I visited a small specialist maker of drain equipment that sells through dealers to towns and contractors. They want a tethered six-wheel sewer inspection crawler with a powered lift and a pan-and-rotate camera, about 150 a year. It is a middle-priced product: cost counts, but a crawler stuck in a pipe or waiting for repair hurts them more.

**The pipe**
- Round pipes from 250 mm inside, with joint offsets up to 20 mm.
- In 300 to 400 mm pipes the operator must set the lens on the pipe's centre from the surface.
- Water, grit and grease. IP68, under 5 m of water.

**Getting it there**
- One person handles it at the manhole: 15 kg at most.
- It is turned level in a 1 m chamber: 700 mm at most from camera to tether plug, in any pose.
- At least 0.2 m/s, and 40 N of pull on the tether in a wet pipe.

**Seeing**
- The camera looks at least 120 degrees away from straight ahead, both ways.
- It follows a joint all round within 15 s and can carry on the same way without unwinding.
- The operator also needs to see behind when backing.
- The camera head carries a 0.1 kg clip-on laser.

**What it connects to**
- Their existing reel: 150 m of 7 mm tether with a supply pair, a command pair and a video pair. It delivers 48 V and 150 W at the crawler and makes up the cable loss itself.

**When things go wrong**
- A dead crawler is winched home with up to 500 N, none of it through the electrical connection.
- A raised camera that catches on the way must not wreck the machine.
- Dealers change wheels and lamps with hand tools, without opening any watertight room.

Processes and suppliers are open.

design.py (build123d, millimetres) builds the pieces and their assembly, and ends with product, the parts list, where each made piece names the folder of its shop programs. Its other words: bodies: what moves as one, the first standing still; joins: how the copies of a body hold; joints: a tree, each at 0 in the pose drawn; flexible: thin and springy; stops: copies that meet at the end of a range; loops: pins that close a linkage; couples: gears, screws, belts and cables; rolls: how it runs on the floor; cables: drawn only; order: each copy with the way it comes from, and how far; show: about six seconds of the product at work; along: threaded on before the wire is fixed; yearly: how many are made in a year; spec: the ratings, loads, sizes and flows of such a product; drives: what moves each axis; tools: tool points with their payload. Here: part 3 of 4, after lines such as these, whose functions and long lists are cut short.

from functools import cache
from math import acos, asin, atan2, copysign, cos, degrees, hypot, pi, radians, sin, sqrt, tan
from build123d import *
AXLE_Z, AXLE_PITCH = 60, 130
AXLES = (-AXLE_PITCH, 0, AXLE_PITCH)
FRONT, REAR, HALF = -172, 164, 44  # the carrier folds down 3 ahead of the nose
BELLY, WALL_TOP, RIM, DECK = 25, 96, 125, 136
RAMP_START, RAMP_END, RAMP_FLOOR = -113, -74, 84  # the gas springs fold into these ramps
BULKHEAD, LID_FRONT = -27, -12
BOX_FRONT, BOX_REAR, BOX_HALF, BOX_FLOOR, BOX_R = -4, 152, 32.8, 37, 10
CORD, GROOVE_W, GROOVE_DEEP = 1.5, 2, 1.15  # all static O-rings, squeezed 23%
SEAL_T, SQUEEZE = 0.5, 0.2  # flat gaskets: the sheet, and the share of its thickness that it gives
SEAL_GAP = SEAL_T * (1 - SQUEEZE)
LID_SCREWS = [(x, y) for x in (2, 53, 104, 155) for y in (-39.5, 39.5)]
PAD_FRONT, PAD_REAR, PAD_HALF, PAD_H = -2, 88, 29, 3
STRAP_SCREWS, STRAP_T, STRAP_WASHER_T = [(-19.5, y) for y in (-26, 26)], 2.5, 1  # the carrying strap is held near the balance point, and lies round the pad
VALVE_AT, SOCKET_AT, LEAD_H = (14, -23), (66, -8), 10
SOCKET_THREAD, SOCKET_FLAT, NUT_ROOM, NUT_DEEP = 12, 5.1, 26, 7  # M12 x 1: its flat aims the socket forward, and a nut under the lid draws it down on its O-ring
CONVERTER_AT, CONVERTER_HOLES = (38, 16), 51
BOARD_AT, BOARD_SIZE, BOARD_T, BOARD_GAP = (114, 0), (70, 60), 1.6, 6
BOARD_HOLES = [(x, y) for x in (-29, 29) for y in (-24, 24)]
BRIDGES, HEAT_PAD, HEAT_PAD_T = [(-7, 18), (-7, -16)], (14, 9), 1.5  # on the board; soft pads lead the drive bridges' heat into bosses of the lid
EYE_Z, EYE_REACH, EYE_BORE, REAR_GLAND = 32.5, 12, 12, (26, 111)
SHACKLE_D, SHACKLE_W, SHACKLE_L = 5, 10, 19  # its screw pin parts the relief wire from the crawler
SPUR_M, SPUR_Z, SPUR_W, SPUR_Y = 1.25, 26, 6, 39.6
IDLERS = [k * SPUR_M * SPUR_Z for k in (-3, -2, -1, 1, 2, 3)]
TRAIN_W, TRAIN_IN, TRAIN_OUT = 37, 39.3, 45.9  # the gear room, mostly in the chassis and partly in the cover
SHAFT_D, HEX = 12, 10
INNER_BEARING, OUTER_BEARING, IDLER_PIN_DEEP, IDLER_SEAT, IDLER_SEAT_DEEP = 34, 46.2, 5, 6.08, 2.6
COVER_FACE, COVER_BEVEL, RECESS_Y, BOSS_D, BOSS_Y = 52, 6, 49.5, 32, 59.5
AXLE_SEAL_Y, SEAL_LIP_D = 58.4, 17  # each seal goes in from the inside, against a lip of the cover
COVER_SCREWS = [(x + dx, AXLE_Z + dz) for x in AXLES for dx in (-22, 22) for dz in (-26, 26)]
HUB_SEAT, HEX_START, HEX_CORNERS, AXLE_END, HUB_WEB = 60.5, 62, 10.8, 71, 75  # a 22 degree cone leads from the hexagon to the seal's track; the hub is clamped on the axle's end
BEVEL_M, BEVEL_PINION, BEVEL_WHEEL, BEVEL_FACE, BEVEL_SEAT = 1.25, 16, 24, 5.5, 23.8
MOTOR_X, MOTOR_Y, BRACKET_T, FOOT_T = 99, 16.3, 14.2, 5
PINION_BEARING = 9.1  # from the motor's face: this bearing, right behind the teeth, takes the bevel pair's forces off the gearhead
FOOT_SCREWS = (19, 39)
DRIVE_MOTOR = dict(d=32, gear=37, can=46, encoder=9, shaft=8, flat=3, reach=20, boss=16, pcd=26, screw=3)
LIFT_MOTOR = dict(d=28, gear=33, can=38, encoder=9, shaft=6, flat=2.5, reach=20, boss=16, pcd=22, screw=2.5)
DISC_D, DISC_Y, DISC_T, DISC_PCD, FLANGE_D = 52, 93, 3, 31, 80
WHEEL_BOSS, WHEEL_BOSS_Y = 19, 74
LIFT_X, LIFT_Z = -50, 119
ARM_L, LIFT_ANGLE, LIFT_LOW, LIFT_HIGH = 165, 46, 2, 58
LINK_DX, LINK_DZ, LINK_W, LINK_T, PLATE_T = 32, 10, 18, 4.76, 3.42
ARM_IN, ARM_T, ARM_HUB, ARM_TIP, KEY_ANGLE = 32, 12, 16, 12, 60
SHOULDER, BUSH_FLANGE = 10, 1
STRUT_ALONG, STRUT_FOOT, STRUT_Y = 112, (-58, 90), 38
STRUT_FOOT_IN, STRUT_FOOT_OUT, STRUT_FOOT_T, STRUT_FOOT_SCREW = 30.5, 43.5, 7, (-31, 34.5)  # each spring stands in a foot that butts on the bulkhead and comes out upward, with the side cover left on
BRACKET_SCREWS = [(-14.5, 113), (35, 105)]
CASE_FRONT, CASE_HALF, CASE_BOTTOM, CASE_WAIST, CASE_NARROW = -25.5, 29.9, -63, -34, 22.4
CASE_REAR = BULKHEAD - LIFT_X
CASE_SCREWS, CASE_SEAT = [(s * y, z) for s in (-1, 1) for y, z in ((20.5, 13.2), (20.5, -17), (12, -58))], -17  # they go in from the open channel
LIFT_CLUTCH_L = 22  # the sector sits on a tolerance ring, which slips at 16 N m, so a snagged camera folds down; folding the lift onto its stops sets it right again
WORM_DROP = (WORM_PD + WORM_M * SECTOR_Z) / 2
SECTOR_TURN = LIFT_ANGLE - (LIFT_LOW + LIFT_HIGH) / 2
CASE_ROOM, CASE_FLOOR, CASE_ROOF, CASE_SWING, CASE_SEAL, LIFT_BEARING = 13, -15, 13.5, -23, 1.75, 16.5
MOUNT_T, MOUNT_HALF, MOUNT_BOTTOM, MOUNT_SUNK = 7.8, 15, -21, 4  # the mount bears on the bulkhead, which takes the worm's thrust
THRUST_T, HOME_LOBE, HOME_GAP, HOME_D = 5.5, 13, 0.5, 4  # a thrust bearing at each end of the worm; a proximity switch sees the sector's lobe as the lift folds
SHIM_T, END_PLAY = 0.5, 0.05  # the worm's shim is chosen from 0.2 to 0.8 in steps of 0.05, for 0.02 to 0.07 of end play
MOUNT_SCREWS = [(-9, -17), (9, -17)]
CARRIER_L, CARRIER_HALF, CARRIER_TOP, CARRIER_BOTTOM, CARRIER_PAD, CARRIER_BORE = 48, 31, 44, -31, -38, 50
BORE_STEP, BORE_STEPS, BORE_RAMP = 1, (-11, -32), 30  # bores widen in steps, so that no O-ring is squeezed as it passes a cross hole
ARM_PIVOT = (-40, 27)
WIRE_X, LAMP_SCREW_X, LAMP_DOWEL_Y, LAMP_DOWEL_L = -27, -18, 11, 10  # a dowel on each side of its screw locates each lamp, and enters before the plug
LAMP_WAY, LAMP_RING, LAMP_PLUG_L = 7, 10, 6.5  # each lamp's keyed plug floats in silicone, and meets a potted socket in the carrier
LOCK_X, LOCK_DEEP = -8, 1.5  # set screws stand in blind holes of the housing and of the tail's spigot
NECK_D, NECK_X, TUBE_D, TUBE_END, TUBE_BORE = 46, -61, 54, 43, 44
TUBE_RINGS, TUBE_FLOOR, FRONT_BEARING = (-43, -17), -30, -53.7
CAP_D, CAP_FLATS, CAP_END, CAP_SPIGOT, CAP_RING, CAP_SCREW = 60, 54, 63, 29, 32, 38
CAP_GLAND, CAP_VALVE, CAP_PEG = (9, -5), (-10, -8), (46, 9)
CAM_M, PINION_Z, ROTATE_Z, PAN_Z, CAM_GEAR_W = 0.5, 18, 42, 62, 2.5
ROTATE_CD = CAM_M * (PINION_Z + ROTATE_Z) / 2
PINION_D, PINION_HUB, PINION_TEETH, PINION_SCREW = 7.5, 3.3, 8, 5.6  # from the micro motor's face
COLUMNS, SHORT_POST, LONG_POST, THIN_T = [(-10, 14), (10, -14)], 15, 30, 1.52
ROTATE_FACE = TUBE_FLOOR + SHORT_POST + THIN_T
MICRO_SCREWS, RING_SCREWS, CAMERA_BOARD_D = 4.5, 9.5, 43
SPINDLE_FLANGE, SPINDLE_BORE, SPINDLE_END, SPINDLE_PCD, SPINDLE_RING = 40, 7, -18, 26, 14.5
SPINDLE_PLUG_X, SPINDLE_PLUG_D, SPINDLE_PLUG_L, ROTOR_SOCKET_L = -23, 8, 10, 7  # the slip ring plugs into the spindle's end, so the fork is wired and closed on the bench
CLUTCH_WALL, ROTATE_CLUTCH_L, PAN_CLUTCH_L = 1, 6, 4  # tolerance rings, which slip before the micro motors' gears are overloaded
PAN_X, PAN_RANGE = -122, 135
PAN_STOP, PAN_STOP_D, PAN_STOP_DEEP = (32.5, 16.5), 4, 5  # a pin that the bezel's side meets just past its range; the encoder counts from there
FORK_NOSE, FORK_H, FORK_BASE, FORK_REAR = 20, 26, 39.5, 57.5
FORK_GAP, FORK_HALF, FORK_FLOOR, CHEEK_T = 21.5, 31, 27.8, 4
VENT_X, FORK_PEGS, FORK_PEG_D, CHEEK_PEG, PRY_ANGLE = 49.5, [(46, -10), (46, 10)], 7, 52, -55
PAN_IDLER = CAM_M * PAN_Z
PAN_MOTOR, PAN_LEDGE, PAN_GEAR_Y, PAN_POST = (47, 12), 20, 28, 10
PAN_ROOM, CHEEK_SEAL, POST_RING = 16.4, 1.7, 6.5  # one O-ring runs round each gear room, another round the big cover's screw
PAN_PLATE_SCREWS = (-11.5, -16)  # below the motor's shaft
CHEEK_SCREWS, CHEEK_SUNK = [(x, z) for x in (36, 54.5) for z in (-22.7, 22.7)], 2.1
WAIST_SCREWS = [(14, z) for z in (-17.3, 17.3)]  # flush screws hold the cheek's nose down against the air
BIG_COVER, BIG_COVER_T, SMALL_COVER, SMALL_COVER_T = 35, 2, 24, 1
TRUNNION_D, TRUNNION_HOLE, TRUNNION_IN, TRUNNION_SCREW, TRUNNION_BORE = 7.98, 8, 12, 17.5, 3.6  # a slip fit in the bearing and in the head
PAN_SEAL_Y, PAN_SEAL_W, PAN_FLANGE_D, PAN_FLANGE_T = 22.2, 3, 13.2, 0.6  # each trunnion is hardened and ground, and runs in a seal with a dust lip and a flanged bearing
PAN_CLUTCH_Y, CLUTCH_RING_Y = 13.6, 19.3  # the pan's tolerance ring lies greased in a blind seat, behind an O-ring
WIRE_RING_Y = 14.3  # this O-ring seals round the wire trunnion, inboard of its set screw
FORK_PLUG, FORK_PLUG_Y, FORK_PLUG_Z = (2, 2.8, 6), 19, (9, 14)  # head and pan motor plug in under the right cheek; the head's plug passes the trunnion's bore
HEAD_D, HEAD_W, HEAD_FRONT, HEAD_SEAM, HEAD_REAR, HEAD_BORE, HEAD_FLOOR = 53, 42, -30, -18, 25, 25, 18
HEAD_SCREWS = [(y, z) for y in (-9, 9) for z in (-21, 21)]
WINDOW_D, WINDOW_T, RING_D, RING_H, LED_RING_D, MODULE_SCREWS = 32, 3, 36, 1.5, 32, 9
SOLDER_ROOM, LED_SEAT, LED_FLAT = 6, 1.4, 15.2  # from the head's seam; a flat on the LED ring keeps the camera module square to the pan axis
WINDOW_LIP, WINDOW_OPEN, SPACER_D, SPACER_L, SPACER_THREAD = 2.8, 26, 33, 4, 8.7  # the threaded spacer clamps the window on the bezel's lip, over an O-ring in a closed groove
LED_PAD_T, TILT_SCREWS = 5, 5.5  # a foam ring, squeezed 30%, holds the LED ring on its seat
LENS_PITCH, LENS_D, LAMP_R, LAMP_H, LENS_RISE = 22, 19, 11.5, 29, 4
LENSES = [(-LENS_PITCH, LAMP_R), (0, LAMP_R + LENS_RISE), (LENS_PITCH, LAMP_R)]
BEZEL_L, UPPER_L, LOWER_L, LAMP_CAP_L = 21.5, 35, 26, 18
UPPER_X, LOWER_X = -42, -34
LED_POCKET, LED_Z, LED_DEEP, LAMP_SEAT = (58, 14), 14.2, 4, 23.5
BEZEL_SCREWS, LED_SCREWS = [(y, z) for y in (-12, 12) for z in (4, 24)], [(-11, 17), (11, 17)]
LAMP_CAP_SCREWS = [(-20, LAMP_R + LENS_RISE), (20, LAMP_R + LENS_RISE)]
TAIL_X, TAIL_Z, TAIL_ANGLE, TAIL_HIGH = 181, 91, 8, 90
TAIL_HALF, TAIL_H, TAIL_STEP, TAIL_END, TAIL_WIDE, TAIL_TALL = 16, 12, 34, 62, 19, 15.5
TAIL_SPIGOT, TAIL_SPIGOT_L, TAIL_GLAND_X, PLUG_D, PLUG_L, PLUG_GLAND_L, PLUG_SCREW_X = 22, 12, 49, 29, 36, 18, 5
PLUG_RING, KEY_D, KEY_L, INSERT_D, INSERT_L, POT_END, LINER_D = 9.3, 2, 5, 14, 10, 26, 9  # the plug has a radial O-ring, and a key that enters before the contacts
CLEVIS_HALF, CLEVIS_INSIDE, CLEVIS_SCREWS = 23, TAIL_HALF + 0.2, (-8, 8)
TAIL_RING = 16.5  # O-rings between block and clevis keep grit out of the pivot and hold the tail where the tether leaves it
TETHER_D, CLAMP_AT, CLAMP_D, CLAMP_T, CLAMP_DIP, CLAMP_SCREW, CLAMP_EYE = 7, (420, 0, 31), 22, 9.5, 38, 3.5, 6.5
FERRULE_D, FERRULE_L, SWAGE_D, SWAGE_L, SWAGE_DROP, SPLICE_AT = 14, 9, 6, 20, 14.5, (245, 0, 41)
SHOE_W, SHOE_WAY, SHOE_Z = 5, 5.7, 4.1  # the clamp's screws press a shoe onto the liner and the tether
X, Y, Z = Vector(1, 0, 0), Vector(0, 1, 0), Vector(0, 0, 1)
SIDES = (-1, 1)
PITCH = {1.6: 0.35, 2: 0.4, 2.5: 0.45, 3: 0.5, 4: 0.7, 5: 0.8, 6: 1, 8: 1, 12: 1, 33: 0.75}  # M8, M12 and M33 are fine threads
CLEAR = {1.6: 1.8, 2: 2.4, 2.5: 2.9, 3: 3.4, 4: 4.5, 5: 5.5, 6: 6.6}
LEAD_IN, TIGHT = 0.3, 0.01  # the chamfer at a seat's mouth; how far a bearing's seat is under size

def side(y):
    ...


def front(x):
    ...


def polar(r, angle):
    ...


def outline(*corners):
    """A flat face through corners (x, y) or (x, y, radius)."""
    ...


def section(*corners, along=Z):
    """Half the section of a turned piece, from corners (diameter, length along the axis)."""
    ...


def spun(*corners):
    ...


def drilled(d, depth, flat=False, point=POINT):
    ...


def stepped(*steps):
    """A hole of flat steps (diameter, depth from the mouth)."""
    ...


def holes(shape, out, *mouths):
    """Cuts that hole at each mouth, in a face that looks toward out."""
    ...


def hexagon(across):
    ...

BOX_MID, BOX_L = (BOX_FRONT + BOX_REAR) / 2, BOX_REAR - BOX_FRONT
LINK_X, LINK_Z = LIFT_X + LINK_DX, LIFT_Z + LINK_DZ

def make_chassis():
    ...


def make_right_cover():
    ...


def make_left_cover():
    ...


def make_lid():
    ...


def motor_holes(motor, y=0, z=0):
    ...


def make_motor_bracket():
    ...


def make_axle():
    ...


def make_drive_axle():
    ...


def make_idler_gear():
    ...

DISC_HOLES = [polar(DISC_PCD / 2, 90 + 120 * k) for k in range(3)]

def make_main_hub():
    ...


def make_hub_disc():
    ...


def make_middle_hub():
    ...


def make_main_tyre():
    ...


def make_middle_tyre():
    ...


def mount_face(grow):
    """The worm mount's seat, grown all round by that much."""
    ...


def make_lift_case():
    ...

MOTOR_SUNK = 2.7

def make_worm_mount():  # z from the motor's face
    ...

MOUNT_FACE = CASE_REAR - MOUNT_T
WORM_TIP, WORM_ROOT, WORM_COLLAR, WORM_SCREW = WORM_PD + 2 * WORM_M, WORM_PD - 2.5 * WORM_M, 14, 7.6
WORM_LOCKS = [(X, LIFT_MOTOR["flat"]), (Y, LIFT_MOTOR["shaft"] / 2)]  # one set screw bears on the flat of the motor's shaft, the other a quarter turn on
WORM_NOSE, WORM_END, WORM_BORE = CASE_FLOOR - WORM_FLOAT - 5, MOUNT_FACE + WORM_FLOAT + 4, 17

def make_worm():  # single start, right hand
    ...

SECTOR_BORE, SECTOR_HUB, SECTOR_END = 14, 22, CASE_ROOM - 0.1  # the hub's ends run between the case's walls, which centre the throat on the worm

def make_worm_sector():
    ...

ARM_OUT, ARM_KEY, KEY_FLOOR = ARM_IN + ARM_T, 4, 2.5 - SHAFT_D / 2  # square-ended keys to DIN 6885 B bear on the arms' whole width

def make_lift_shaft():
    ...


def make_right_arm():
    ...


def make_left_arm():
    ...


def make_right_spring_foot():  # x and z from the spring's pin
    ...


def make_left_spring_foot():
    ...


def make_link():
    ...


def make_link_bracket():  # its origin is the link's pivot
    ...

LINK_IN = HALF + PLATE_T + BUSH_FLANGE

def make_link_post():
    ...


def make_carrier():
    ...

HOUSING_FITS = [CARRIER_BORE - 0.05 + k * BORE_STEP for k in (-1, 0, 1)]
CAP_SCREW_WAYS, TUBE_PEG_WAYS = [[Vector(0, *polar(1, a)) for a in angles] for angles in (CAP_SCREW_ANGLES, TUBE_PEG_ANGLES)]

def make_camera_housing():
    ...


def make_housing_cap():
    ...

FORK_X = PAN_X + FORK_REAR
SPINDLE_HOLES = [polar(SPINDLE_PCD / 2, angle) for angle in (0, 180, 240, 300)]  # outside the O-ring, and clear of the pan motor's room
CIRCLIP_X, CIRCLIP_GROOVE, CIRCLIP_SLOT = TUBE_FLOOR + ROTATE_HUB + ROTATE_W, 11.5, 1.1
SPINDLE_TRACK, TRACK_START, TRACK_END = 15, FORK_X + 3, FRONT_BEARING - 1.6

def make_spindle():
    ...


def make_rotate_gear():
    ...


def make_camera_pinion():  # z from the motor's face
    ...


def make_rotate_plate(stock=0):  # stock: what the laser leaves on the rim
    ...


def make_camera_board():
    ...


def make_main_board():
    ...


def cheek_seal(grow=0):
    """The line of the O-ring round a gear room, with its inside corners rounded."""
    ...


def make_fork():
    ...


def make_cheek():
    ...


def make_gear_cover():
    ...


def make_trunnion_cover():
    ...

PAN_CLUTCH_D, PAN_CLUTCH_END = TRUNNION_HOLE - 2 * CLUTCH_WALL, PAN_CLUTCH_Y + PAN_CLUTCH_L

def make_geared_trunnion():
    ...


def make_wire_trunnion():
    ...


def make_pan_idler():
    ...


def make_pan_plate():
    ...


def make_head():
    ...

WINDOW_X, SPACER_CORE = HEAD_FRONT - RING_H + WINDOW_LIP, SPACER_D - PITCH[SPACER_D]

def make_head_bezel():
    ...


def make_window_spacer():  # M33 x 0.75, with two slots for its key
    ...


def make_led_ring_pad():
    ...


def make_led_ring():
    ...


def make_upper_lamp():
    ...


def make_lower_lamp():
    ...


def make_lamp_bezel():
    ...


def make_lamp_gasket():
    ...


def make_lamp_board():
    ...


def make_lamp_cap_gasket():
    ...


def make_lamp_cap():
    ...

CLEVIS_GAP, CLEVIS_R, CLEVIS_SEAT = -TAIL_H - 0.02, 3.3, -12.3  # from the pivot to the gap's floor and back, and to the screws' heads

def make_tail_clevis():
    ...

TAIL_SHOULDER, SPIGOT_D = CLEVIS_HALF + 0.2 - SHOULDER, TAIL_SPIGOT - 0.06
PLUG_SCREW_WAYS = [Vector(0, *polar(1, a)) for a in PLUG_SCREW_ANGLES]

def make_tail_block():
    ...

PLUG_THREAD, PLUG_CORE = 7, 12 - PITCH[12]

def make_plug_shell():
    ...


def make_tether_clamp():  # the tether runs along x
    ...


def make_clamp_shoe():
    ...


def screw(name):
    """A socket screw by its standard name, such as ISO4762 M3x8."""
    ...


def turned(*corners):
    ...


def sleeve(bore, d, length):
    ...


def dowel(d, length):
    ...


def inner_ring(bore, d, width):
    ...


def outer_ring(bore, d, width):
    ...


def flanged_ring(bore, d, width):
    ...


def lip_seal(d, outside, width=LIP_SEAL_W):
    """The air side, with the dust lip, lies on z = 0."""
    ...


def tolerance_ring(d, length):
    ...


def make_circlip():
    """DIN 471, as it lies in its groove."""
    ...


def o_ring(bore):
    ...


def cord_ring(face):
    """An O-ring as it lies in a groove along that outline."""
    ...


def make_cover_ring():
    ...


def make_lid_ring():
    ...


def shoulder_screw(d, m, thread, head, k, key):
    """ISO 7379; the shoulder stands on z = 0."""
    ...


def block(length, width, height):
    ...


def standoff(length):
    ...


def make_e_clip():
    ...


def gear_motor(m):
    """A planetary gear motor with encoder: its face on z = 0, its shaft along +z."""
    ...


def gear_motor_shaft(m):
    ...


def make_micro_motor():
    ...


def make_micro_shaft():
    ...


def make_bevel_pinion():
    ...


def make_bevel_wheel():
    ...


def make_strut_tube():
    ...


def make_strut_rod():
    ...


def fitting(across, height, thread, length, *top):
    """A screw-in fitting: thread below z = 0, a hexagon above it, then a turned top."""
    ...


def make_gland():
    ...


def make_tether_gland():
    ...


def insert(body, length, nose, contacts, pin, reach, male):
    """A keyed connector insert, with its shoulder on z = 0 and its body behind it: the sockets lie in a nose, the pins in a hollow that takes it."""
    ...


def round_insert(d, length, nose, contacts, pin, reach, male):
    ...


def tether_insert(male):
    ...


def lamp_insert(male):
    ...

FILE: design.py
def spindle_insert(male):
    contacts = [polar(r, 90 + 360 * k / n) for r, n in ((0.8, 3), (2.1, 9)) for k in range(n)]
    return round_insert(*((SPINDLE_PLUG_D - 0.1, SPINDLE_PLUG_L) if male else (SPINDLE_BORE - 0.04, ROTOR_SOCKET_L)), 6.2, contacts, 0.4, 5, male)


def fork_insert(male):
    t, w, length = FORK_PLUG
    nose = outline((-0.7, -1.1), (0.7, -1.1), (0.7, 0.8), (0.4, 1.1), (-0.4, 1.1), (-0.7, 0.8))
    return insert(Face(Wire.make_rect(t, w)), length, nose, [(0.32 * s, 0.64 * k) for s in SIDES for k in (-1, 0, 1)], 0.3, 2, male)


def make_tilt_sensor():
    with BuildPart() as module:
        with BuildSketch():
            RectangleRounded(12, 2 * TILT_SCREWS + 5, 2)
            with GridLocations(1, 2 * TILT_SCREWS, 1, 2):
                Circle(1.1, mode=Mode.SUBTRACT)
        extrude(amount=BOARD_T)
        Box(8, 5, BOARD_T + 3, align=(Align.CENTER, Align.CENTER, Align.MIN))  # its chip and four-way socket
    return module.part


def make_reversing_camera():
    with BuildPart() as capsule:
        revolve(section((0, 0), (14, 0), (14, 15), (12.6, 15), (12.6, 14), (6, 14), (6, 15), (0, 14.5)), Axis.Z)
        with Locations((0, 0, 14)), PolarLocations(4.6, 6):
            Box(1.6, 1.6, 1.2)  # its own white LEDs
    return capsule.part


def make_splice():
    with BuildPart() as ferrule:
        with BuildSketch():
            SlotOverall(6.4, 4.2)
            SlotOverall(4.4, 2.2, mode=Mode.SUBTRACT)
        extrude(amount=SWAGE_L / 2)
    return ferrule.part


def make_carrying_strap():  # as it lies on the lid
    edge = [(PAD_REAR + 2, 31.5, 8), (4, 31.5, 10), (-9, 19, 8), (-26.5, 19, 6), (-26.5, 33, 6), (-9, 43.5, 10), (PAD_REAR + 24, 43.5, 16)]
    with BuildPart() as strap:
        with BuildSketch():
            add(outline(*[(x, s * y, r) for s in SIDES for x, y, r in edge[::-s]]))
            with Locations(STRAP_SCREWS):
                Circle(CLEAR[4] / 2, mode=Mode.SUBTRACT)
        extrude(amount=STRAP_T)
    return strap.part


def make_deck_socket():
    with BuildPart() as socket:
        add(fitting(18, 2, SOCKET_THREAD, 12, (13, 2), (13, LEAD_H + 6, 2), (0, LEAD_H + 6)))
        with Locations((0, -SOCKET_FLAT, LEAD_IN - GROOVE_DEEP)):
            Box(SOCKET_THREAD, 2, 12, align=(Align.CENTER, Align.MAX, Align.MAX), mode=Mode.SUBTRACT)
        add(Pos(0, 0, LEAD_H) * Solid.revolve(section((0, 9), (11.5, 9, 1), (11.5, -27), (12, -27), (12, -36), (0, -36), along=X), 360, Axis.X))
    return socket.part


PANEL_NUT_D = 12  # thread, major diameter
PANEL_NUT_PITCH = 1  # thread pitch
PANEL_NUT_AF = 17  # width across flats
PANEL_NUT_T = 4  # thickness


def make_panel_nut_nut():
    r, c = PANEL_NUT_D / 2, 0.2 * PANEL_NUT_PITCH
    rise = 0.052 * PANEL_NUT_AF  # the corners are turned off at 30 degrees on the outer face
    with BuildPart() as nut:
        with BuildSketch(Plane.XZ):
            with BuildLine():
                Polyline((r + c, 0), (0.58 * PANEL_NUT_AF, 0), (0.58 * PANEL_NUT_AF, PANEL_NUT_T - rise), (0.49 * PANEL_NUT_AF, PANEL_NUT_T), (r + c, PANEL_NUT_T), (r, PANEL_NUT_T - c), (r, c), close=True)
            make_face()
        revolve(axis=Axis.Z)
        with BuildSketch():
            RegularPolygon(PANEL_NUT_AF / 2, 6, major_radius=False)
        extrude(amount=PANEL_NUT_T, mode=Mode.INTERSECT)
    return nut.part


def make_lead_nut():
    with BuildPart() as nut:
        extrude(hexagon(15), 12)
        add(spun((0, 12), (13.5, 12), (13.5, 19), (0, 19)))
        holes(stepped((12, 8), (9, 19)), -Z, (0, 0, 0))
    return nut.part


def make_eye_bolt():
    with BuildPart() as eye:
        add(spun((0, -9), (5, -9), (6, -8.5), (6, 0), (14, 0), (14, 2), (10, 4), (0, 4)))
        with Locations(Location((0, 0, EYE_REACH), (90, 0, 0))):
            Torus(EYE_BORE / 2 + 2.5, 2.5)
    return eye.part


SHACKLE_LEG, SHACKLE_HALF = (SHACKLE_W + SHACKLE_D) / 2, SHACKLE_W / 2 + SHACKLE_D
SHACKLE_BOW = SHACKLE_D / 2 + SHACKLE_L - SHACKLE_W / 2  # from the pin to the middle of the bow


def make_shackle():
    """Its pin lies on the z axis, its bow toward +x."""
    with BuildPart() as shackle:
        with BuildLine(side(0)):
            Line((0, SHACKLE_LEG), (SHACKLE_BOW, SHACKLE_LEG))
            ThreePointArc((SHACKLE_BOW, SHACKLE_LEG), (SHACKLE_BOW + SHACKLE_LEG, 0), (SHACKLE_BOW, -SHACKLE_LEG))
            Line((SHACKLE_BOW, -SHACKLE_LEG), (0, -SHACKLE_LEG))
        with BuildSketch(front(0)), Locations((0, SHACKLE_LEG)):
            Circle(SHACKLE_D / 2 - 0.1)
        sweep()
        with Locations([(0, 0, s * SHACKLE_LEG) for s in SIDES]):
            Cylinder(SHACKLE_D, SHACKLE_D)
        holes(stepped((SHACKLE_D + 0.2, SHACKLE_HALF), (SHACKLE_D, 2 * SHACKLE_HALF)), Z, (0, 0, SHACKLE_HALF))
    return shackle.part

def make_shackle_pin():
    with BuildPart() as pin:
        revolve(section((0, -SHACKLE_HALF), (4, -SHACKLE_HALF), (SHACKLE_D, 0.5 - SHACKLE_HALF), (SHACKLE_D, SHACKLE_HALF), (8, SHACKLE_HALF), (8, SHACKLE_HALF + 1.5), (0, SHACKLE_HALF + 1.5)), Axis.Z)
        with BuildSketch(side(0)), Locations((0, SHACKLE_HALF + 4)):
            RectangleRounded(7, 7, 2)
            Circle(1, mode=Mode.SUBTRACT)  # for a locking wire
        extrude(amount=1.25, both=True)
    return pin.part


def make_converter():
    with BuildPart() as brick:
        Box(58, 23, 9, align=(Align.CENTER, Align.CENTER, Align.MIN))
        holes(drilled(3.3, 9), Z, *[(s * CONVERTER_HOLES / 2, 0, 9) for s in SIDES])
    return brick.part


def make_slip_ring():
    with BuildPart() as ring:
        with BuildSketch():
            SlotOverall(2 * RING_SCREWS + 5, 6, rotation=90)
            with GridLocations(1, 2 * RING_SCREWS, 1, 2):
                Circle(1.1, mode=Mode.SUBTRACT)
        extrude(amount=-1.5)
        add(spun((0, 2), (12.5, 2), (12.5, -19), (0, -19)))
        holes(drilled(SPINDLE_BORE + 0.1, 14, flat=True), Z, (0, 0, 2))
    return ring.part


def make_camera_module():
    with BuildPart() as module:
        revolve(section((0, -14), (22, -14), (22, 0), (12, 0), (12, 8.5), (9, 8.5), (8, 7.7), (0, 8.1)), Axis.Z)
        holes(drilled(2, 5, flat=True), Z, *[(0, s * MODULE_SCREWS, 0) for s in SIDES])
    return module.part


# ---------------------------------------------------------------- Where things stand
def facing(point, out, x_dir=None):
    return Plane(origin=tuple(point), x_dir=x_dir, z_dir=out).location


def outward(x, s, y=0, z=AXLE_Z):
    """On a cross axis, with z pointing to side s."""
    return facing((x, s * y, z), s * Y, X)


def spot(place, x, y, z):
    return (place * Pos(x, y, z)).position


def way(place, direction):
    return (place * Pos(direction)).position - place.position


FLIP = Rot(180, 0, 0)
WHEELS = [(x, s) for s in SIDES for x in AXLES]
MAINS = [outward(x, s) for x, s in WHEELS if x]
MIDDLES = [outward(0, s) for s in SIDES]
IDLER_AT = [outward(x, s, SPUR_Y) * Rot(0, 0, 180 / SPUR_Z * (round(x / SPUR_M / SPUR_Z) % 2)) for s in SIDES for x in IDLERS]
MOTORS = [facing((MOTOR_X, s * MOTOR_Y, AXLE_Z), X, Z) for s in SIDES]
BEVEL_PINIONS = [facing((AXLE_PITCH, s * MOTOR_Y, AXLE_Z), -X, Z) for s in SIDES]
LIFT = Pos(LIFT_X, 0, LIFT_Z)
ARM_WAY = Vector(-cos(radians(LIFT_ANGLE)), 0, sin(radians(LIFT_ANGLE)))
ARMS = [facing((LIFT_X, s * ARM_IN, LIFT_Z), Y, ARM_WAY) for s in SIDES]
SECTOR = facing(LIFT.position, Y, Vector(-sin(radians(SECTOR_TURN)), 0, -cos(radians(SECTOR_TURN))))
WORM = facing((LIFT_X, 0, LIFT_Z - WORM_DROP), X, Z)
LIFT_MOTOR_AT = facing((BULKHEAD, 0, LIFT_Z - WORM_DROP), -X, Z)
MOUNT = LIFT_MOTOR_AT * Rot(0, 0, -90)
ARM_TOP = LIFT.position + ARM_WAY * ARM_L
LINK_FOOT = Vector(LINK_X, 0, LINK_Z)
LINK_TOP = LINK_FOOT + ARM_WAY * ARM_L
LINK_ENDS = [(p, s) for s in SIDES for p in (LINK_FOOT, LINK_TOP)]
STRUT_TOP, STRUT_END = LIFT.position + ARM_WAY * STRUT_ALONG, Vector(STRUT_FOOT[0], 0, STRUT_FOOT[1])
STRUT_WAY, STRUT_NOW = (STRUT_END - STRUT_TOP).normalized(), (STRUT_END - STRUT_TOP).length
STRUT_FOOT_SCREWS = [Pos(STRUT_FOOT_SCREW[0], s * STRUT_FOOT_SCREW[1], RAMP_FLOOR + STRUT_FOOT_T) for s in SIDES]
CARRIER = Pos(ARM_TOP - Vector(ARM_PIVOT[0], 0, ARM_PIVOT[1]))
ROTATE_PLATE = CARRIER * facing((ROTATE_FACE - THIN_T, 0, 0), X, Y)
ROTATE_MOTOR = CARRIER * facing((ROTATE_FACE, ROTATE_CD, 0), -X, -Y)
SLIP_RING = CARRIER * facing((ROTATE_FACE, 0, 0), -X, -Y)
ROTATE_GEAR = CARRIER * facing((TUBE_FLOOR, 0, 0), X, Z)
CAMERA_BOARD = ROTATE_PLATE * Pos(0, 0, THIN_T + LONG_POST)
FORK = CARRIER * Pos(PAN_X, 0, 0)
PAN_MOTOR_AT = FORK * facing((PAN_MOTOR[0], -PAN_LEDGE, PAN_MOTOR[1]), -Y, X)
PAN_LINE = degrees(atan2(PAN_MOTOR[1], PAN_MOTOR[0] - PAN_IDLER))
PINIONS = [ROTATE_MOTOR, PAN_MOTOR_AT * Rot(0, 0, (PAN_LINE * (1 + PAN_Z / PINION_Z) + 180 / PINION_Z) % (360 / PINION_Z))]  # each with a gap where its mate has a tooth
CHEEKS = [FORK * outward(0, s, FORK_HALF, 0) for s in SIDES]
TRUNNIONS = [FORK * facing((0, 0, 0), s * Y, -Z) for s in SIDES]
LED_RING = FORK * facing((HEAD_SEAM + LED_SEAT, 0, 0), -X, -Y)
TILT_SENSOR = FORK * facing((HEAD_FLOOR, 0, 0), -X, -Y)
LED_PAD_X = (WINDOW_X + WINDOW_T + SPACER_L + HEAD_SEAM + LED_SEAT - BOARD_T - LED_PAD_T) / 2
SPINDLE_PLUG = CARRIER * facing((SPINDLE_PLUG_X, 0, 0), X, Y)
FORK_PLUG_X = PAN_MOTOR[0] + 5.5 - FORK_PLUG[0] / 2  # against the motor room's back wall
FORK_SOCKETS = [FORK * facing((FORK_PLUG_X, FORK_PLUG_Y, z), Y, X) for z in FORK_PLUG_Z]
MATED = Rot(0, 180, 0)
LAMPS = [CARRIER * Pos(UPPER_X, 0, CARRIER_TOP), CARRIER * Pos(LOWER_X, 0, CARRIER_PAD) * FLIP]
LAMP_CAP = LAMPS[0] * Pos(UPPER_L + SEAL_GAP, 0, 0)
LAMP_FEET = [CARRIER * Pos(0, 0, CARRIER_TOP), CARRIER * Pos(0, 0, CARRIER_PAD) * FLIP]
CLEVIS = Pos(TAIL_X, 0, TAIL_Z)
TAIL = CLEVIS * Rot(0, -TAIL_ANGLE, 0)
PLUG = TAIL * Pos(TAIL_END, 0, 0)
CLAMP_WAY = Vector(cos(radians(CLAMP_DIP)), 0, -sin(radians(CLAMP_DIP)))
CLAMP = facing(CLAMP_AT, -Y, CLAMP_WAY)
SPLICE_WAY = Vector(cos(radians(17)), 0, sin(radians(17)))
MAIN_BOARD = Pos(*BOARD_AT, RIM - BOARD_GAP) * FLIP
CONVERTER = Pos(*CONVERTER_AT, RIM) * FLIP
SOCKET = Pos(*SOCKET_AT, DECK + PAD_H)
SHACKLE = Pos(REAR + EYE_REACH + (EYE_BORE - SHACKLE_D) / 2, 0, EYE_Z)
LEAD = SOCKET * facing((-28, 0, LEAD_H), -X, Y)
GLANDS = [facing((REAR, *REAR_GLAND), X, Z), TAIL * facing((TAIL_GLAND_X, TAIL_WIDE, 0), Y, X), CARRIER * facing((CAP_END, *CAP_GLAND), X, Z)]
THRUSTS = [WORM * Pos(0, 0, CASE_FLOOR), WORM * Pos(0, 0, MOUNT_FACE) * FLIP]
HOME_SWITCH = LIFT * front(HOME_LOBE + HOME_GAP).location
IN_GROOVE, HOME_L = GROOVE_DEEP / 2, 25

B6801, B6901, B686, B6700, MF128 = (12, 21, 5), (12, 24, 6), (6, 13, 5), (10, 15, 4), (8, 12, 2.5)
SCREWS = {
    "Cover screw": "ISO10642 M3x10", "Lid screw": "ISO4762 M3x12", "Drive motor screw": "ISO7380 M3x20", "Bracket foot screw": "ISO4762 M4x10",
    "Wheel screw": "ISO7380 M6x16", "Disc screw": "ISO10642 M3x10", "Lift motor screw": "ISO4762 M2.5x10", "Mount screw": "ISO4762 M3x8", "Worm set screw": "ISO4026 M3x4", "Spring foot screw": "ISO4762 M4x16", "Strap screw": "ISO4762 M4x10",
    "Lift case screw": "ISO4762 M3x50", "Arm set screw": "ISO4026 M4x8", "Link bracket screw": "ISO7380 M5x10", "Housing set screw": "ISO4026 M4x6", "Cap set screw": "ISO4026 M3x5", "Spindle screw": "ISO10642 M3x8",
    "Pinion set screw": "ISO4026 M2x3", "Micro motor screw": "ISO4762 M1.6x3", "Slip ring screw": "ISO4762 M2x4", "Board screw": "ISO4762 M3x6", "Converter screw": "ISO4762 M3x14",
    "Pan plate screw": "ISO4762 M2x5", "Cheek screw": "ISO4762 M2x6", "Waist screw": "ISO10642 M2x8", "Gear cover screw": "ISO10642 M3x8", "Trunnion set screw": "ISO4026 M3x6", "Module screw": "ISO4762 M2x5", "Tilt sensor screw": "ISO4762 M2x5", "Head screw": "ISO4762 M2x12",
    "Lamp screw": "ISO4762 M4x30", "Lamp bezel screw": "ISO4762 M2.5x20", "Lamp board screw": "ISO4762 M2x6", "Lamp cap screw": "ISO4762 M2.5x20", "Clevis screw": "ISO10642 M4x12", "Plug set screw": "ISO4026 M3x5", "Clamp screw": "ISO4026 M4x4",
}
HARD_SCREWS = ("Worm set screw", "Pinion set screw")  # they carry the motors' torque, and lie in grease and dry air


def screws(name, places):
    return [place * screw(SCREWS[name]) for place in places]


if __name__ == "__main__":
    hub, main_tyre, disc, middle_hub, middle_tyre = make_main_hub(), make_main_tyre(), make_hub_disc(), make_middle_hub(), make_middle_tyre()
    plain_axle, drive_axle, idler, bevel_wheel, bevel_pinion, e_clip = make_axle(), make_drive_axle(), make_idler_gear(), make_bevel_wheel(), make_bevel_pinion(), make_e_clip()
    drive_motor, drive_shaft, cover_ring, link, bracket, post = gear_motor(DRIVE_MOTOR), gear_motor_shaft(DRIVE_MOTOR), make_cover_ring(), make_link(), make_link_bracket(), make_link_post()
    pivot_screw, arm_key, strut_tube, strut_rod = shoulder_screw(6, 5, 9.5, 10, 4.5, 3), block(ARM_T, ARM_KEY, ARM_KEY), make_strut_tube(), make_strut_rod()
    bush = turned((6.04, BUSH_FLANGE), (12, BUSH_FLANGE), (12, 0), (8, 0), (8, -4.5), (7.4, -5), (6.04, -5))
    micro_motor, micro_shaft, pinion, gland = make_micro_motor(), make_micro_shaft(), make_camera_pinion(), make_gland()
    cheek, cheek_ring, gear_cover, trunnion_cover = make_cheek(), cord_ring(cheek_seal()), make_gear_cover(), make_trunnion_cover()
    lamp_socket, lamp_plug, fork_socket, fork_plug = lamp_insert(False), lamp_insert(True), fork_insert(False), fork_insert(True)
    heat_pad = block(*HEAT_PAD, HEAT_PAD_T)
    thrust_washer = sleeve(10.2, 18, 1.7)
    thrust_race = turned((11.5, 1.72), (16.5, 1.72), (16.5, THRUST_T - 1.7), (17.8, THRUST_T - 1.7), (17.8, THRUST_T), (10, THRUST_T), (10, THRUST_T - 1.7), (11.5, THRUST_T - 1.7))
    lamp_bezel, lamp_gasket, lamp_board = make_lamp_bezel(), make_lamp_gasket(), make_lamp_board()
    lens = turned((0, 2.5), (LENS_D - 0.1, 2.5), (LENS_D - 0.1, 0), (LENS_D - 3.2, 0), (14, -9), (6, -19), (0, -19))
    short_post, long_post, board_post = standoff(SHORT_POST), standoff(LONG_POST), standoff(BOARD_GAP)
    assembly = Compound(children=[
        Pos() * make_chassis(),  # Chassis-1
        Pos() * make_left_cover(),  # Left cover-1
        Pos() * make_right_cover(),  # Right cover-1
        *[outward(0, s, HALF - IN_GROOVE) * cover_ring for s in SIDES],  # Cover O-ring
        *screws("Cover screw", [outward(x, s, RECESS_Y, z) for s in SIDES for x, z in COVER_SCREWS]),  # Cover screw
        Pos(0, 0, RIM) * make_lid(),  # Lid-1
        Pos(BOX_MID, 0, RIM + IN_GROOVE) * make_lid_ring(),  # Lid O-ring-1
        *screws("Lid screw", [Pos(x, y, DECK - 4.5) for x, y in LID_SCREWS]),  # Lid screw
        Pos(0, 0, DECK) * make_carrying_strap(),  # Carrying strap-1
        *[Pos(x, y, DECK + STRAP_T) * sleeve(4.3, 12, STRAP_WASHER_T) for x, y in STRAP_SCREWS],  # Strap washer
        *screws("Strap screw", [Pos(x, y, DECK + STRAP_T + STRAP_WASHER_T) for x, y in STRAP_SCREWS]),  # Strap screw
        Pos(*VALVE_AT, DECK) * fitting(11, 2, 8, 9, (15, 2), (15, 6, 1.5), (0, 6)),  # Body valve-1
        SOCKET * make_deck_socket(),  # Deck socket-1
        SOCKET * Pos(0, 0, -IN_GROOVE) * o_ring(SOCKET_THREAD),  # Socket O-ring-1
        Pos(*SOCKET_AT, RIM + NUT_DEEP) * FLIP * make_panel_nut_nut(),  # Socket nut-1
        LEAD * make_lead_nut(),  # Lead plug nut-1
        LEAD * turned((0, 8), (8.9, 8), (8.9, 19), (12, 19), (12, 44), (8, 54), (0, 54)),  # Lead plug body-1
        CONVERTER * make_converter(),  # Converter-1
        *screws("Converter screw", [CONVERTER * Pos(s * CONVERTER_HOLES / 2, 0, 9) for s in SIDES]),  # Converter screw
        MAIN_BOARD * make_main_board(),  # Main board-1
        *[MAIN_BOARD * Pos(x, y, -HEAT_PAD_T) * heat_pad for x, y in BRIDGES],  # Thermal pad
        *[MAIN_BOARD * Pos(x, y, -BOARD_GAP) * board_post for x, y in BOARD_HOLES],  # Board standoff
        *screws("Board screw", [MAIN_BOARD * Pos(x, y, BOARD_T) for x, y in BOARD_HOLES] + [CAMERA_BOARD * Pos(y, z, BOARD_T) for y, z in COLUMNS]),  # Board screw
        *[place * gland for place in GLANDS],  # Gland
        facing((REAR, 0, EYE_Z), X, Y) * make_eye_bolt(),  # Eye bolt-1
        SHACKLE * make_shackle(),  # Shackle-1
        SHACKLE * make_shackle_pin(),  # Shackle pin-1
        # Drives
        Pos(MOTOR_X, 0, BOX_FLOOR) * make_motor_bracket(),  # Motor bracket-1
        *screws("Bracket foot screw", [Pos(MOTOR_X + x, 0, BOX_FLOOR + FOOT_T) for x in FOOT_SCREWS]),  # Bracket foot screw
        *[place * drive_motor for place in MOTORS],  # Drive motor
        *[place * drive_shaft for place in MOTORS],  # Drive motor shaft
        *screws("Drive motor screw", [place * Pos(x, y, BRACKET_T) for place in MOTORS for x, y in motor_holes(DRIVE_MOTOR)]),  # Drive motor screw
        *[place * bevel_pinion for place in BEVEL_PINIONS],  # Bevel pinion
        *[place * Pos(0, 0, PINION_BEARING) * inner_ring(*B6801) for place in MOTORS],  # Pinion bearing inner
        *[place * Pos(0, 0, PINION_BEARING) * outer_ring(*B6801) for place in MOTORS],  # Pinion bearing outer
        *[outward(AXLE_PITCH, s, MOTOR_Y) * bevel_wheel for s in SIDES],  # Bevel wheel
        *[facing((AXLE_PITCH, s * (BEVEL_SEAT - 0.95), AXLE_Z), s * Y, -Z) * e_clip for s in SIDES],  # E-clip
        *[outward(AXLE_PITCH, s) * drive_axle for s in SIDES],  # Drive axle
        *[outward(x, s) * plain_axle for s in SIDES for x in AXLES[:2]],  # Axle
        *[outward(x, s, INNER_BEARING) * inner_ring(*B6801) for x, s in WHEELS],  # Chassis bearing inner
        *[outward(x, s, INNER_BEARING) * outer_ring(*B6801) for x, s in WHEELS],  # Chassis bearing outer
        *[outward(x, s, OUTER_BEARING) * inner_ring(*B6901) for x, s in WHEELS],  # Cover bearing inner
        *[outward(x, s, OUTER_BEARING) * outer_ring(*B6901) for x, s in WHEELS],  # Cover bearing outer
        *[outward(x, s, AXLE_SEAL_Y) * FLIP * lip_seal(SHAFT_D, 22) for x, s in WHEELS],  # Axle seal
        *[place * idler for place in IDLER_AT],  # Idler gear
        *[place * sleeve(6.04, 10, SPUR_W) for place in IDLER_AT],  # Idler bush
        *[outward(x, s, TRAIN_IN - IDLER_PIN_DEEP) * dowel(6, 14) for s in SIDES for x in IDLERS],  # Idler pin
        # Wheels
        *[place * hub for place in MAINS],  # Main hub
        *[place * main_tyre for place in MAINS],  # Main tyre
        *[place * Pos(0, 0, DISC_Y) * disc for place in MAINS],  # Hub disc
        *screws("Disc screw", [place * Pos(x, y, DISC_Y + DISC_T) for place in MAINS for x, y in DISC_HOLES]),  # Disc screw
        *[place * Pos(0, 0, HUB_WEB) * sleeve(6.4, 12, 1.6) for place in MAINS],  # Wheel washer
        *[place * middle_hub for place in MIDDLES],  # Middle hub
        *[place * middle_tyre for place in MIDDLES],  # Middle tyre
        *screws("Wheel screw", [outward(x, s, HUB_WEB + 1.6 if x else WHEEL_BOSS_Y) for x, s in WHEELS]),  # Wheel screw
        # Lift gearbox
        LIFT * make_lift_case(),  # Lift case-1
        LIFT * front(CASE_REAR - IN_GROOVE).location * cord_ring(mount_face(CASE_SEAL)),  # Lift O-ring-1
        *screws("Lift case screw", [LIFT * facing((CASE_SEAT, y, z), -X) for y, z in CASE_SCREWS]),  # Lift case screw
        MOUNT * make_worm_mount(),  # Worm mount-1
        *screws("Mount screw", [MOUNT * Pos(x, y, MOUNT_SUNK) * FLIP for x, y in MOUNT_SCREWS]),  # Mount screw
        LIFT_MOTOR_AT * gear_motor(LIFT_MOTOR),  # Lift motor-1
        LIFT_MOTOR_AT * gear_motor_shaft(LIFT_MOTOR),  # Lift motor shaft-1
        *screws("Lift motor screw", [MOUNT * Pos(x, y, MOUNT_T - MOTOR_SUNK) for x, y in motor_holes(LIFT_MOTOR)]),  # Lift motor screw
        WORM * make_worm(),  # Worm-1
        *screws("Worm set screw", [WORM * facing(out * (tip + 4) + Z * WORM_SCREW, out) for out, tip in WORM_LOCKS]),  # Worm set screw
        WORM * Pos(0, 0, WORM_NOSE) * inner_ring(*B686),  # Worm tip bearing inner-1
        WORM * Pos(0, 0, WORM_NOSE) * outer_ring(*B686),  # Worm tip bearing outer-1
        WORM * Pos(0, 0, WORM_END - 4) * inner_ring(*B6700),  # Worm bearing inner-1
        WORM * Pos(0, 0, WORM_END - 4) * outer_ring(*B6700),  # Worm bearing outer-1
        *[place * thrust_race for place in THRUSTS],  # Thrust bearing inner
        *[place * thrust_washer for place in THRUSTS],  # Thrust bearing outer
        THRUSTS[0] * Pos(0, 0, THRUST_T + END_PLAY) * sleeve(10.1, 16, SHIM_T),  # Worm shim-1
        HOME_SWITCH * sleeve(0, HOME_D, HOME_L),  # Home switch-1
        SECTOR * make_worm_sector(),  # Worm sector-1
        SECTOR * Pos(0, 0, -LIFT_CLUTCH_L / 2) * tolerance_ring(SECTOR_BORE, LIFT_CLUTCH_L),  # Lift clutch-1
        SECTOR * make_lift_shaft(),  # Lift shaft-1
        *[SECTOR * facing((KEY_FLOOR, 0, s * STRUT_Y), -X, Z) * arm_key for s in SIDES],  # Arm key
        *[outward(LIFT_X, s, LIFT_BEARING, LIFT_Z) * inner_ring(*B6801) for s in SIDES],  # Lift bearing inner
        *[outward(LIFT_X, s, LIFT_BEARING, LIFT_Z) * outer_ring(*B6801) for s in SIDES],  # Lift bearing outer
        *[outward(LIFT_X, s, CASE_HALF - LEAD_IN, LIFT_Z) * FLIP * lip_seal(SHAFT_D, 22) for s in SIDES],  # Lift seal
        # Lift linkage
        ARMS[0] * make_left_arm(),  # Left arm-1
        ARMS[1] * make_right_arm(),  # Right arm-1
        *screws("Arm set screw", [place * facing((-SHAFT_D / 2 - 8, 0, s * ARM_T / 2), -X) for s, place in zip(SIDES, ARMS)]),  # Arm set screw
        *[outward(ARM_TOP.X, s, ARM_IN, ARM_TOP.Z) * FLIP * bush for s in SIDES],  # Arm bush
        *[outward(ARM_TOP.X, s, CARRIER_HALF - 2, ARM_TOP.Z) * pivot_screw for s in SIDES],  # Arm pivot screw
        *[facing((LINK_X, s * HALF + (s > 0) * PLATE_T, LINK_Z), -Y, X) * bracket for s in SIDES],  # Link bracket
        *[outward(x, s, HALF + PLATE_T, z) * sleeve(5.3, 10, 1) for s in SIDES for x, z in BRACKET_SCREWS],  # Link bracket washer
        *screws("Link bracket screw", [outward(x, s, HALF + PLATE_T + 1, z) for s in SIDES for x, z in BRACKET_SCREWS]),  # Link bracket screw
        *[facing(LINK_FOOT + Y * s * LINK_IN, s * Y, ARM_WAY) * link for s in SIDES],  # Link
        *[outward(p.X, s, LINK_IN, p.Z) * FLIP * bush for p, s in LINK_ENDS],  # Link bush
        *[outward(p.X, s, HALF, p.Z) * pivot_screw for p, s in LINK_ENDS],  # Link pivot screw
        *[outward(LINK_TOP.X, s, CARRIER_HALF, LINK_TOP.Z) * post for s in SIDES],  # Link post
        *[facing(STRUT_TOP + Y * s * STRUT_Y, Y, STRUT_WAY) * strut_tube for s in SIDES],  # Gas spring tube
        *[facing(STRUT_END + Y * s * STRUT_Y, Y, STRUT_WAY) * strut_rod for s in SIDES],  # Gas spring rod
        *[outward(STRUT_TOP.X, s, ARM_OUT, STRUT_TOP.Z) * FLIP * dowel(4, ARM_T) for s in SIDES],  # Gas spring pin
        Pos(STRUT_END) * make_left_spring_foot(),  # Left spring foot-1
        Pos(STRUT_END) * make_right_spring_foot(),  # Right spring foot-1
        *[outward(STRUT_END.X, s, STRUT_FOOT_OUT, STRUT_END.Z) * FLIP * dowel(6, 12) for s in SIDES],  # Spring foot pin
        *screws("Spring foot screw", STRUT_FOOT_SCREWS),  # Spring foot screw
        # Carrier and rotate drive
        CARRIER * make_carrier(),  # Carrier-1
        CARRIER * make_camera_housing(),  # Camera housing-1
        CARRIER * front(TUBE_RINGS[0]).location * o_ring(CARRIER_BORE - BORE_STEP - GROOVE_DEEP - CORD),  # Neck O-ring-1
        CARRIER * front(TUBE_RINGS[1]).location * o_ring(CARRIER_BORE - GROOVE_DEEP - CORD),  # Housing O-ring-1
        *screws("Housing set screw", [CARRIER * outward(LOCK_X, s, HOUSING_FITS[2] / 2 - LOCK_DEEP + 6, 0) for s in SIDES]),  # Housing set screw
        CARRIER * make_housing_cap(),  # Housing cap-1
        CARRIER * front(CAP_RING).location * o_ring(TUBE_BORE - GROOVE_DEEP - CORD),  # Cap O-ring-1
        *screws("Cap set screw", [CARRIER * facing(X * CAP_SCREW + w * (TUBE_BORE / 2 + 3.97), w) for w in CAP_SCREW_WAYS]),  # Cap set screw
        CARRIER * facing((CAP_END, *CAP_VALVE), X, Z) * fitting(11, 3, 8, 5.5, (7, 3), (7, 9), (9, 9), (9, 18, 1), (0, 18)),  # Camera valve-1
        CARRIER * make_spindle(),  # Spindle-1
        CARRIER * front(NECK_X + LEAD_IN).location * lip_seal(SPINDLE_TRACK, 26),  # Spindle seal-1
        *[CARRIER * front(x).location * inner_ring(*B6801) for x in (FRONT_BEARING, TUBE_FLOOR - 5)],  # Spindle bearing inner
        *[CARRIER * front(x).location * outer_ring(*B6801) for x in (FRONT_BEARING, TUBE_FLOOR - 5)],  # Spindle bearing outer
        ROTATE_GEAR * make_rotate_gear(),  # Rotate gear-1
        CARRIER * front(CIRCLIP_X - ROTATE_CLUTCH_L).location * tolerance_ring(SHAFT_D, ROTATE_CLUTCH_L),  # Rotate clutch-1
        CARRIER * front(CIRCLIP_X + 0.05).location * make_circlip(),  # Spindle circlip-1
        ROTATE_PLATE * make_rotate_plate(),  # Rotate plate-1
        *[ROTATE_PLATE * Pos(y, z, -SHORT_POST) * short_post for y, z in COLUMNS],  # Short standoff
        *[ROTATE_PLATE * Pos(y, z, THIN_T) * long_post for y, z in COLUMNS],  # Long standoff
        CAMERA_BOARD * make_camera_board(),  # Camera board-1
        SLIP_RING * make_slip_ring(),  # Slip ring-1
        SLIP_RING * Pos(0, 0, -12) * sleeve(0, SPINDLE_BORE - 0.04, 12 + ROTATE_FACE - SPINDLE_PLUG_X - ROTOR_SOCKET_L),  # Slip ring rotor-1
        SPINDLE_PLUG * MATED * spindle_insert(False),  # Rotor socket-1
        SPINDLE_PLUG * spindle_insert(True),  # Spindle plug-1
        *screws("Slip ring screw", [SLIP_RING * Pos(0, s * RING_SCREWS, -1.5) * FLIP for s in SIDES]),  # Slip ring screw
        *[place * micro_motor for place in (ROTATE_MOTOR, PAN_MOTOR_AT)],  # Micro motor
        *[place * micro_shaft for place in PINIONS],  # Micro motor shaft
        *screws("Micro motor screw", [place * Pos(0, s * MICRO_SCREWS, THIN_T) for place in (ROTATE_MOTOR, PAN_MOTOR_AT) for s in SIDES]),  # Micro motor screw
        *[place * pinion for place in PINIONS],  # Camera pinion
        *screws("Pinion set screw", [place * facing((0, 4, PINION_SCREW), Y) for place in PINIONS]),  # Pinion set screw
        # Fork and head
        FORK * make_fork(),  # Fork-1
        FORK * front(FORK_REAR - IN_GROOVE).location * o_ring(SPINDLE_RING - CORD),  # Fork O-ring-1
        FORK * front(FORK_REAR - 7).location * sleeve(SPINDLE_BORE, 10, 5),  # Fork grommet-1
        FORK * facing((FORK_BASE + PAN_STOP_DEEP, PAN_STOP[1], 0), -X) * dowel(PAN_STOP_D, FORK_BASE + PAN_STOP_DEEP - PAN_STOP[0]),  # Pan stop-1
        FORK * Pos(VENT_X, 0, FORK_H) * turned((0, -5), (4.2, -5), (5, -4.6), (5, 0), (9, 0), (9, 7, 1), (0, 7)),  # Vent cap-1
        *screws("Spindle screw", [CARRIER * facing((FORK_X + 3, y, z), X) for y, z in SPINDLE_HOLES]),  # Spindle screw
        PAN_MOTOR_AT * make_pan_plate(),  # Pan plate-1
        *screws("Pan plate screw", [PAN_MOTOR_AT * Pos(0, z, THIN_T) for z in PAN_PLATE_SCREWS]),  # Pan plate screw
        FORK * outward(PAN_IDLER, -1, PAN_GEAR_Y, 0) * make_pan_idler(),  # Pan idler-1
        TRUNNIONS[0] * make_geared_trunnion(),  # Geared trunnion-1
        TRUNNIONS[1] * make_wire_trunnion(),  # Wire trunnion-1
        *[place * Pos(0, 0, FORK_FLOOR - MF128[2]) * inner_ring(*MF128) for place in TRUNNIONS],  # Trunnion bearing inner
        *[place * Pos(0, 0, FORK_FLOOR - MF128[2]) * flanged_ring(*MF128) for place in TRUNNIONS],  # Trunnion bearing outer

        *[place * Pos(0, 0, PAN_SEAL_Y) * lip_seal(TRUNNION_D, 12, PAN_SEAL_W) for place in TRUNNIONS],  # Trunnion seal
        TRUNNIONS[0] * Pos(0, 0, CLUTCH_RING_Y) * o_ring(7.6),  # Trunnion O-ring-1
        TRUNNIONS[1] * Pos(0, 0, WIRE_RING_Y) * o_ring(7.6),  # Wire trunnion O-ring-1
        *screws("Trunnion set screw", [TRUNNIONS[1] * facing((TRUNNION_D / 2 + 5.5, 0, TRUNNION_SCREW), X)]),  # Trunnion set screw
        TRUNNIONS[0] * Pos(0, 0, PAN_CLUTCH_Y) * tolerance_ring(PAN_CLUTCH_D, PAN_CLUTCH_L),  # Pan clutch-1
        *[place * fork_socket for place in FORK_SOCKETS],  # Fork socket
        *[place * MATED * fork_plug for place in FORK_SOCKETS],  # Fork plug
        *[FORK * side(s * (FORK_HALF - IN_GROOVE)).location * cheek_ring for s in SIDES],  # Cheek O-ring
        *[place * Pos(PAN_IDLER, 0, -IN_GROOVE) * o_ring(POST_RING - CORD) for place in CHEEKS],  # Post O-ring
        *[place * cheek for place in CHEEKS],  # Cheek
        *screws("Cheek screw", [place * Pos(x, y, CHEEK_T - CHEEK_SUNK) for place in CHEEKS for x, y in CHEEK_SCREWS]),  # Cheek screw
        *screws("Waist screw", [place * Pos(x, y, CHEEK_T) for place in CHEEKS for x, y in WAIST_SCREWS]),  # Waist screw
        *[place * Pos(PAN_IDLER, 0, CHEEK_T - BIG_COVER_T) * Rot(0, 0, 28) * gear_cover for place in CHEEKS],  # Gear cover
        *screws("Gear cover screw", [place * Pos(PAN_IDLER, 0, CHEEK_T) for place in CHEEKS]),  # Gear cover screw
        *[place * Pos(0, 0, CHEEK_T - SMALL_COVER_T) * trunnion_cover for place in CHEEKS],  # Trunnion cover
        FORK * make_head(),  # Head-1
        FORK * make_head_bezel(),  # Head bezel-1
        FORK * front(HEAD_SEAM + IN_GROOVE).location * o_ring(35),  # Head O-ring-1
        *screws("Head screw", [FORK * facing((HEAD_FRONT + 4, y, z), -X) for y, z in HEAD_SCREWS]),  # Head screw
        FORK * front(WINDOW_X - IN_GROOVE).location * o_ring(WINDOW_D - 2 * GROOVE_W),  # Window O-ring-1
        FORK * front(WINDOW_X).location * sleeve(0, WINDOW_D, WINDOW_T),  # Window-1
        FORK * front(WINDOW_X + WINDOW_T).location * make_window_spacer(),  # Window spacer-1
        FORK * front(LED_PAD_X).location * make_led_ring_pad(),  # LED ring pad-1
        TILT_SENSOR * make_tilt_sensor(),  # Tilt sensor-1
        *screws("Tilt sensor screw", [TILT_SENSOR * Pos(0, s * TILT_SCREWS, BOARD_T) for s in SIDES]),  # Tilt sensor screw
        LED_RING * make_led_ring(),  # LED ring-1
        LED_RING * make_camera_module(),  # Camera module-1
        *screws("Module screw", [LED_RING * Pos(0, s * MODULE_SCREWS, BOARD_T) for s in SIDES]),  # Module screw
        # Lamps
        LAMPS[0] * make_upper_lamp(),  # Upper lamp-1
        LAMPS[1] * make_lower_lamp(),  # Lower lamp-1
        *[place * Pos(WIRE_X, 0, -IN_GROOVE) * o_ring(LAMP_RING - CORD) for place in LAMP_FEET],  # Lamp O-ring
        *[CARRIER * facing((WIRE_X, 0, s * (TUBE_BORE - 1) / 2), s * Z) * sleeve(LAMP_WAY - 2, LAMP_WAY, 9) for s in SIDES[::-1]],  # Lamp grommet
        *[place * Pos(WIRE_X, 0, 0) * lamp_socket for place in LAMP_FEET],  # Lamp socket
        *[place * Pos(WIRE_X, 0, 0) * MATED * lamp_plug for place in LAMP_FEET],  # Lamp plug
        *[place * Pos(LAMP_SCREW_X, s * LAMP_DOWEL_Y, -LAMP_DOWEL_L / 2) * dowel(3, LAMP_DOWEL_L) for place in LAMP_FEET for s in SIDES],  # Lamp dowel
        *screws("Lamp screw", [place * Pos(LAMP_SCREW_X, 0, LAMP_SEAT) for place in LAMP_FEET]),  # Lamp screw
        *[place * facing((LED_DEEP, 0, LED_Z), -X, -Y) * lamp_board for place in LAMPS],  # Lamp board
        *screws("Lamp board screw", [place * facing((LED_DEEP - BOARD_T, y, z), -X) for place in LAMPS for y, z in LED_SCREWS]),  # Lamp board screw
        *[place * front(-(SEAL_T + SEAL_GAP) / 2).location * lamp_gasket for place in LAMPS],  # Lamp gasket
        *[place * Pos(-SEAL_GAP, 0, 0) * lamp_bezel for place in LAMPS],  # Lamp bezel
        *screws("Lamp bezel screw", [place * facing((-SEAL_GAP - 14, y, z), -X) for place in LAMPS for y, z in BEZEL_SCREWS]),  # Lamp bezel screw
        *[place * facing((3.5 - SEAL_GAP - BEZEL_L, y, z), -X) * lens for place in LAMPS for y, z in LENSES],  # Lamp lens
        LAMP_CAP * front(-(SEAL_T + SEAL_GAP) / 2).location * make_lamp_cap_gasket(),  # Lamp cap gasket-1
        LAMP_CAP * make_lamp_cap(),  # Lamp cap-1
        *screws("Lamp cap screw", [LAMP_CAP * facing((LAMP_CAP_L - 3, y, z), X) for y, z in LAMP_CAP_SCREWS]),  # Lamp cap screw
        LAMP_CAP * facing((3, 0, LAMP_R + LENS_RISE), X) * make_reversing_camera(),  # Reversing camera-1
        # Tail
        CLEVIS * make_tail_clevis(),  # Tail clevis-1
        *screws("Clevis screw", [CLEVIS * facing((CLEVIS_SEAT, y, 0), X) for y in CLEVIS_SCREWS]),  # Clevis screw
        TAIL * make_tail_block(),  # Tail block-1
        *[TAIL * outward(0, s, CLEVIS_INSIDE - IN_GROOVE, 0) * o_ring(TAIL_RING - CORD) for s in SIDES],  # Tail O-ring
        *[TAIL * outward(0, s, TAIL_SHOULDER, 0) * pivot_screw for s in SIDES],  # Tail pivot screw
        PLUG * front(TAIL_SPIGOT_L).location * tether_insert(True),  # Tail socket insert-1
        PLUG * front(TAIL_SPIGOT_L).location * MATED * tether_insert(False),  # Plug insert-1
        PLUG * facing((PLUG_SCREW_X, 0, (KEY_L - SPIGOT_D) / 2), -Z) * dowel(KEY_D, KEY_L),  # Plug key-1
        PLUG * front(PLUG_RING).location * o_ring(SPIGOT_D + GROOVE_DEEP - CORD),  # Plug O-ring-1
        PLUG * make_plug_shell(),  # Plug shell-1
        PLUG * front(0).location * turned((TETHER_D, TAIL_SPIGOT_L + INSERT_L), (INSERT_D + 0.06, TAIL_SPIGOT_L + INSERT_L), (INSERT_D + 0.06, POT_END), (PLUG_CORE - 0.04, POT_END + 2), (TETHER_D, POT_END + 2)),  # Plug potting-1
        PLUG * front(PLUG_L).location * make_tether_gland(),  # Tether gland-1
        *screws("Plug set screw", [PLUG * facing(X * PLUG_SCREW_X + w * (SPIGOT_D / 2 - LOCK_DEEP + 5), w) for w in PLUG_SCREW_WAYS]),  # Plug set screw
        CLAMP * make_tether_clamp(),  # Tether clamp-1
        CLAMP * front(-CLAMP_D / 2).location * sleeve(TETHER_D, LINER_D, CLAMP_D),  # Clamp liner-1
        CLAMP * Pos(0, 0, SHOE_Z) * make_clamp_shoe(),  # Clamp shoe-1
        *screws("Clamp screw", [CLAMP * Pos(s * CLAMP_SCREW, 0, SHOE_Z + THIN_T + 4) for s in SIDES]),  # Clamp screw
        CLAMP * front(-CLAMP_D / 2 - FERRULE_L).location * turned((TETHER_D, 0), (FERRULE_D - 3, 0), (FERRULE_D, 2), (FERRULE_D, FERRULE_L), (TETHER_D, FERRULE_L)),  # Tether ferrule-1
        CLAMP * facing((-SWAGE_L / 2, -SWAGE_DROP, 0), X) * sleeve(2.1, SWAGE_D, SWAGE_L),  # Wire sleeve-1
        facing(SPLICE_AT, SPLICE_WAY, Y) * make_splice(),  # Wire ferrule-1
    ])


# ---------------------------------------------------------------- The product
def each(name, *numbers):
    return [f"{name}-{n}" for n in numbers]


def upto(name, last, first=1):
    return each(name, *range(first, last + 1))


def ones(*names):
    return [f"{name}-1" for name in names]


def rings(name, *numbers):
    return each(name + " inner", *numbers) + each(name + " outer", *numbers)


def thread(d, start, end, male=False):
    return {"male": male, "d": d, "pitch": PITCH[d], "from": list(start), "to": list(end)}


def made(material, finish, *names):
    return {name: {"folder": name.lower().replace(" ", "_"), "material": material, "finish": finish} for name in names}


def bought(name, material, finish, grams, *threads):
    return {"bought": name, "material": material, "finish": finish, "grams": grams, **({"threads": list(threads)} if threads else {})}
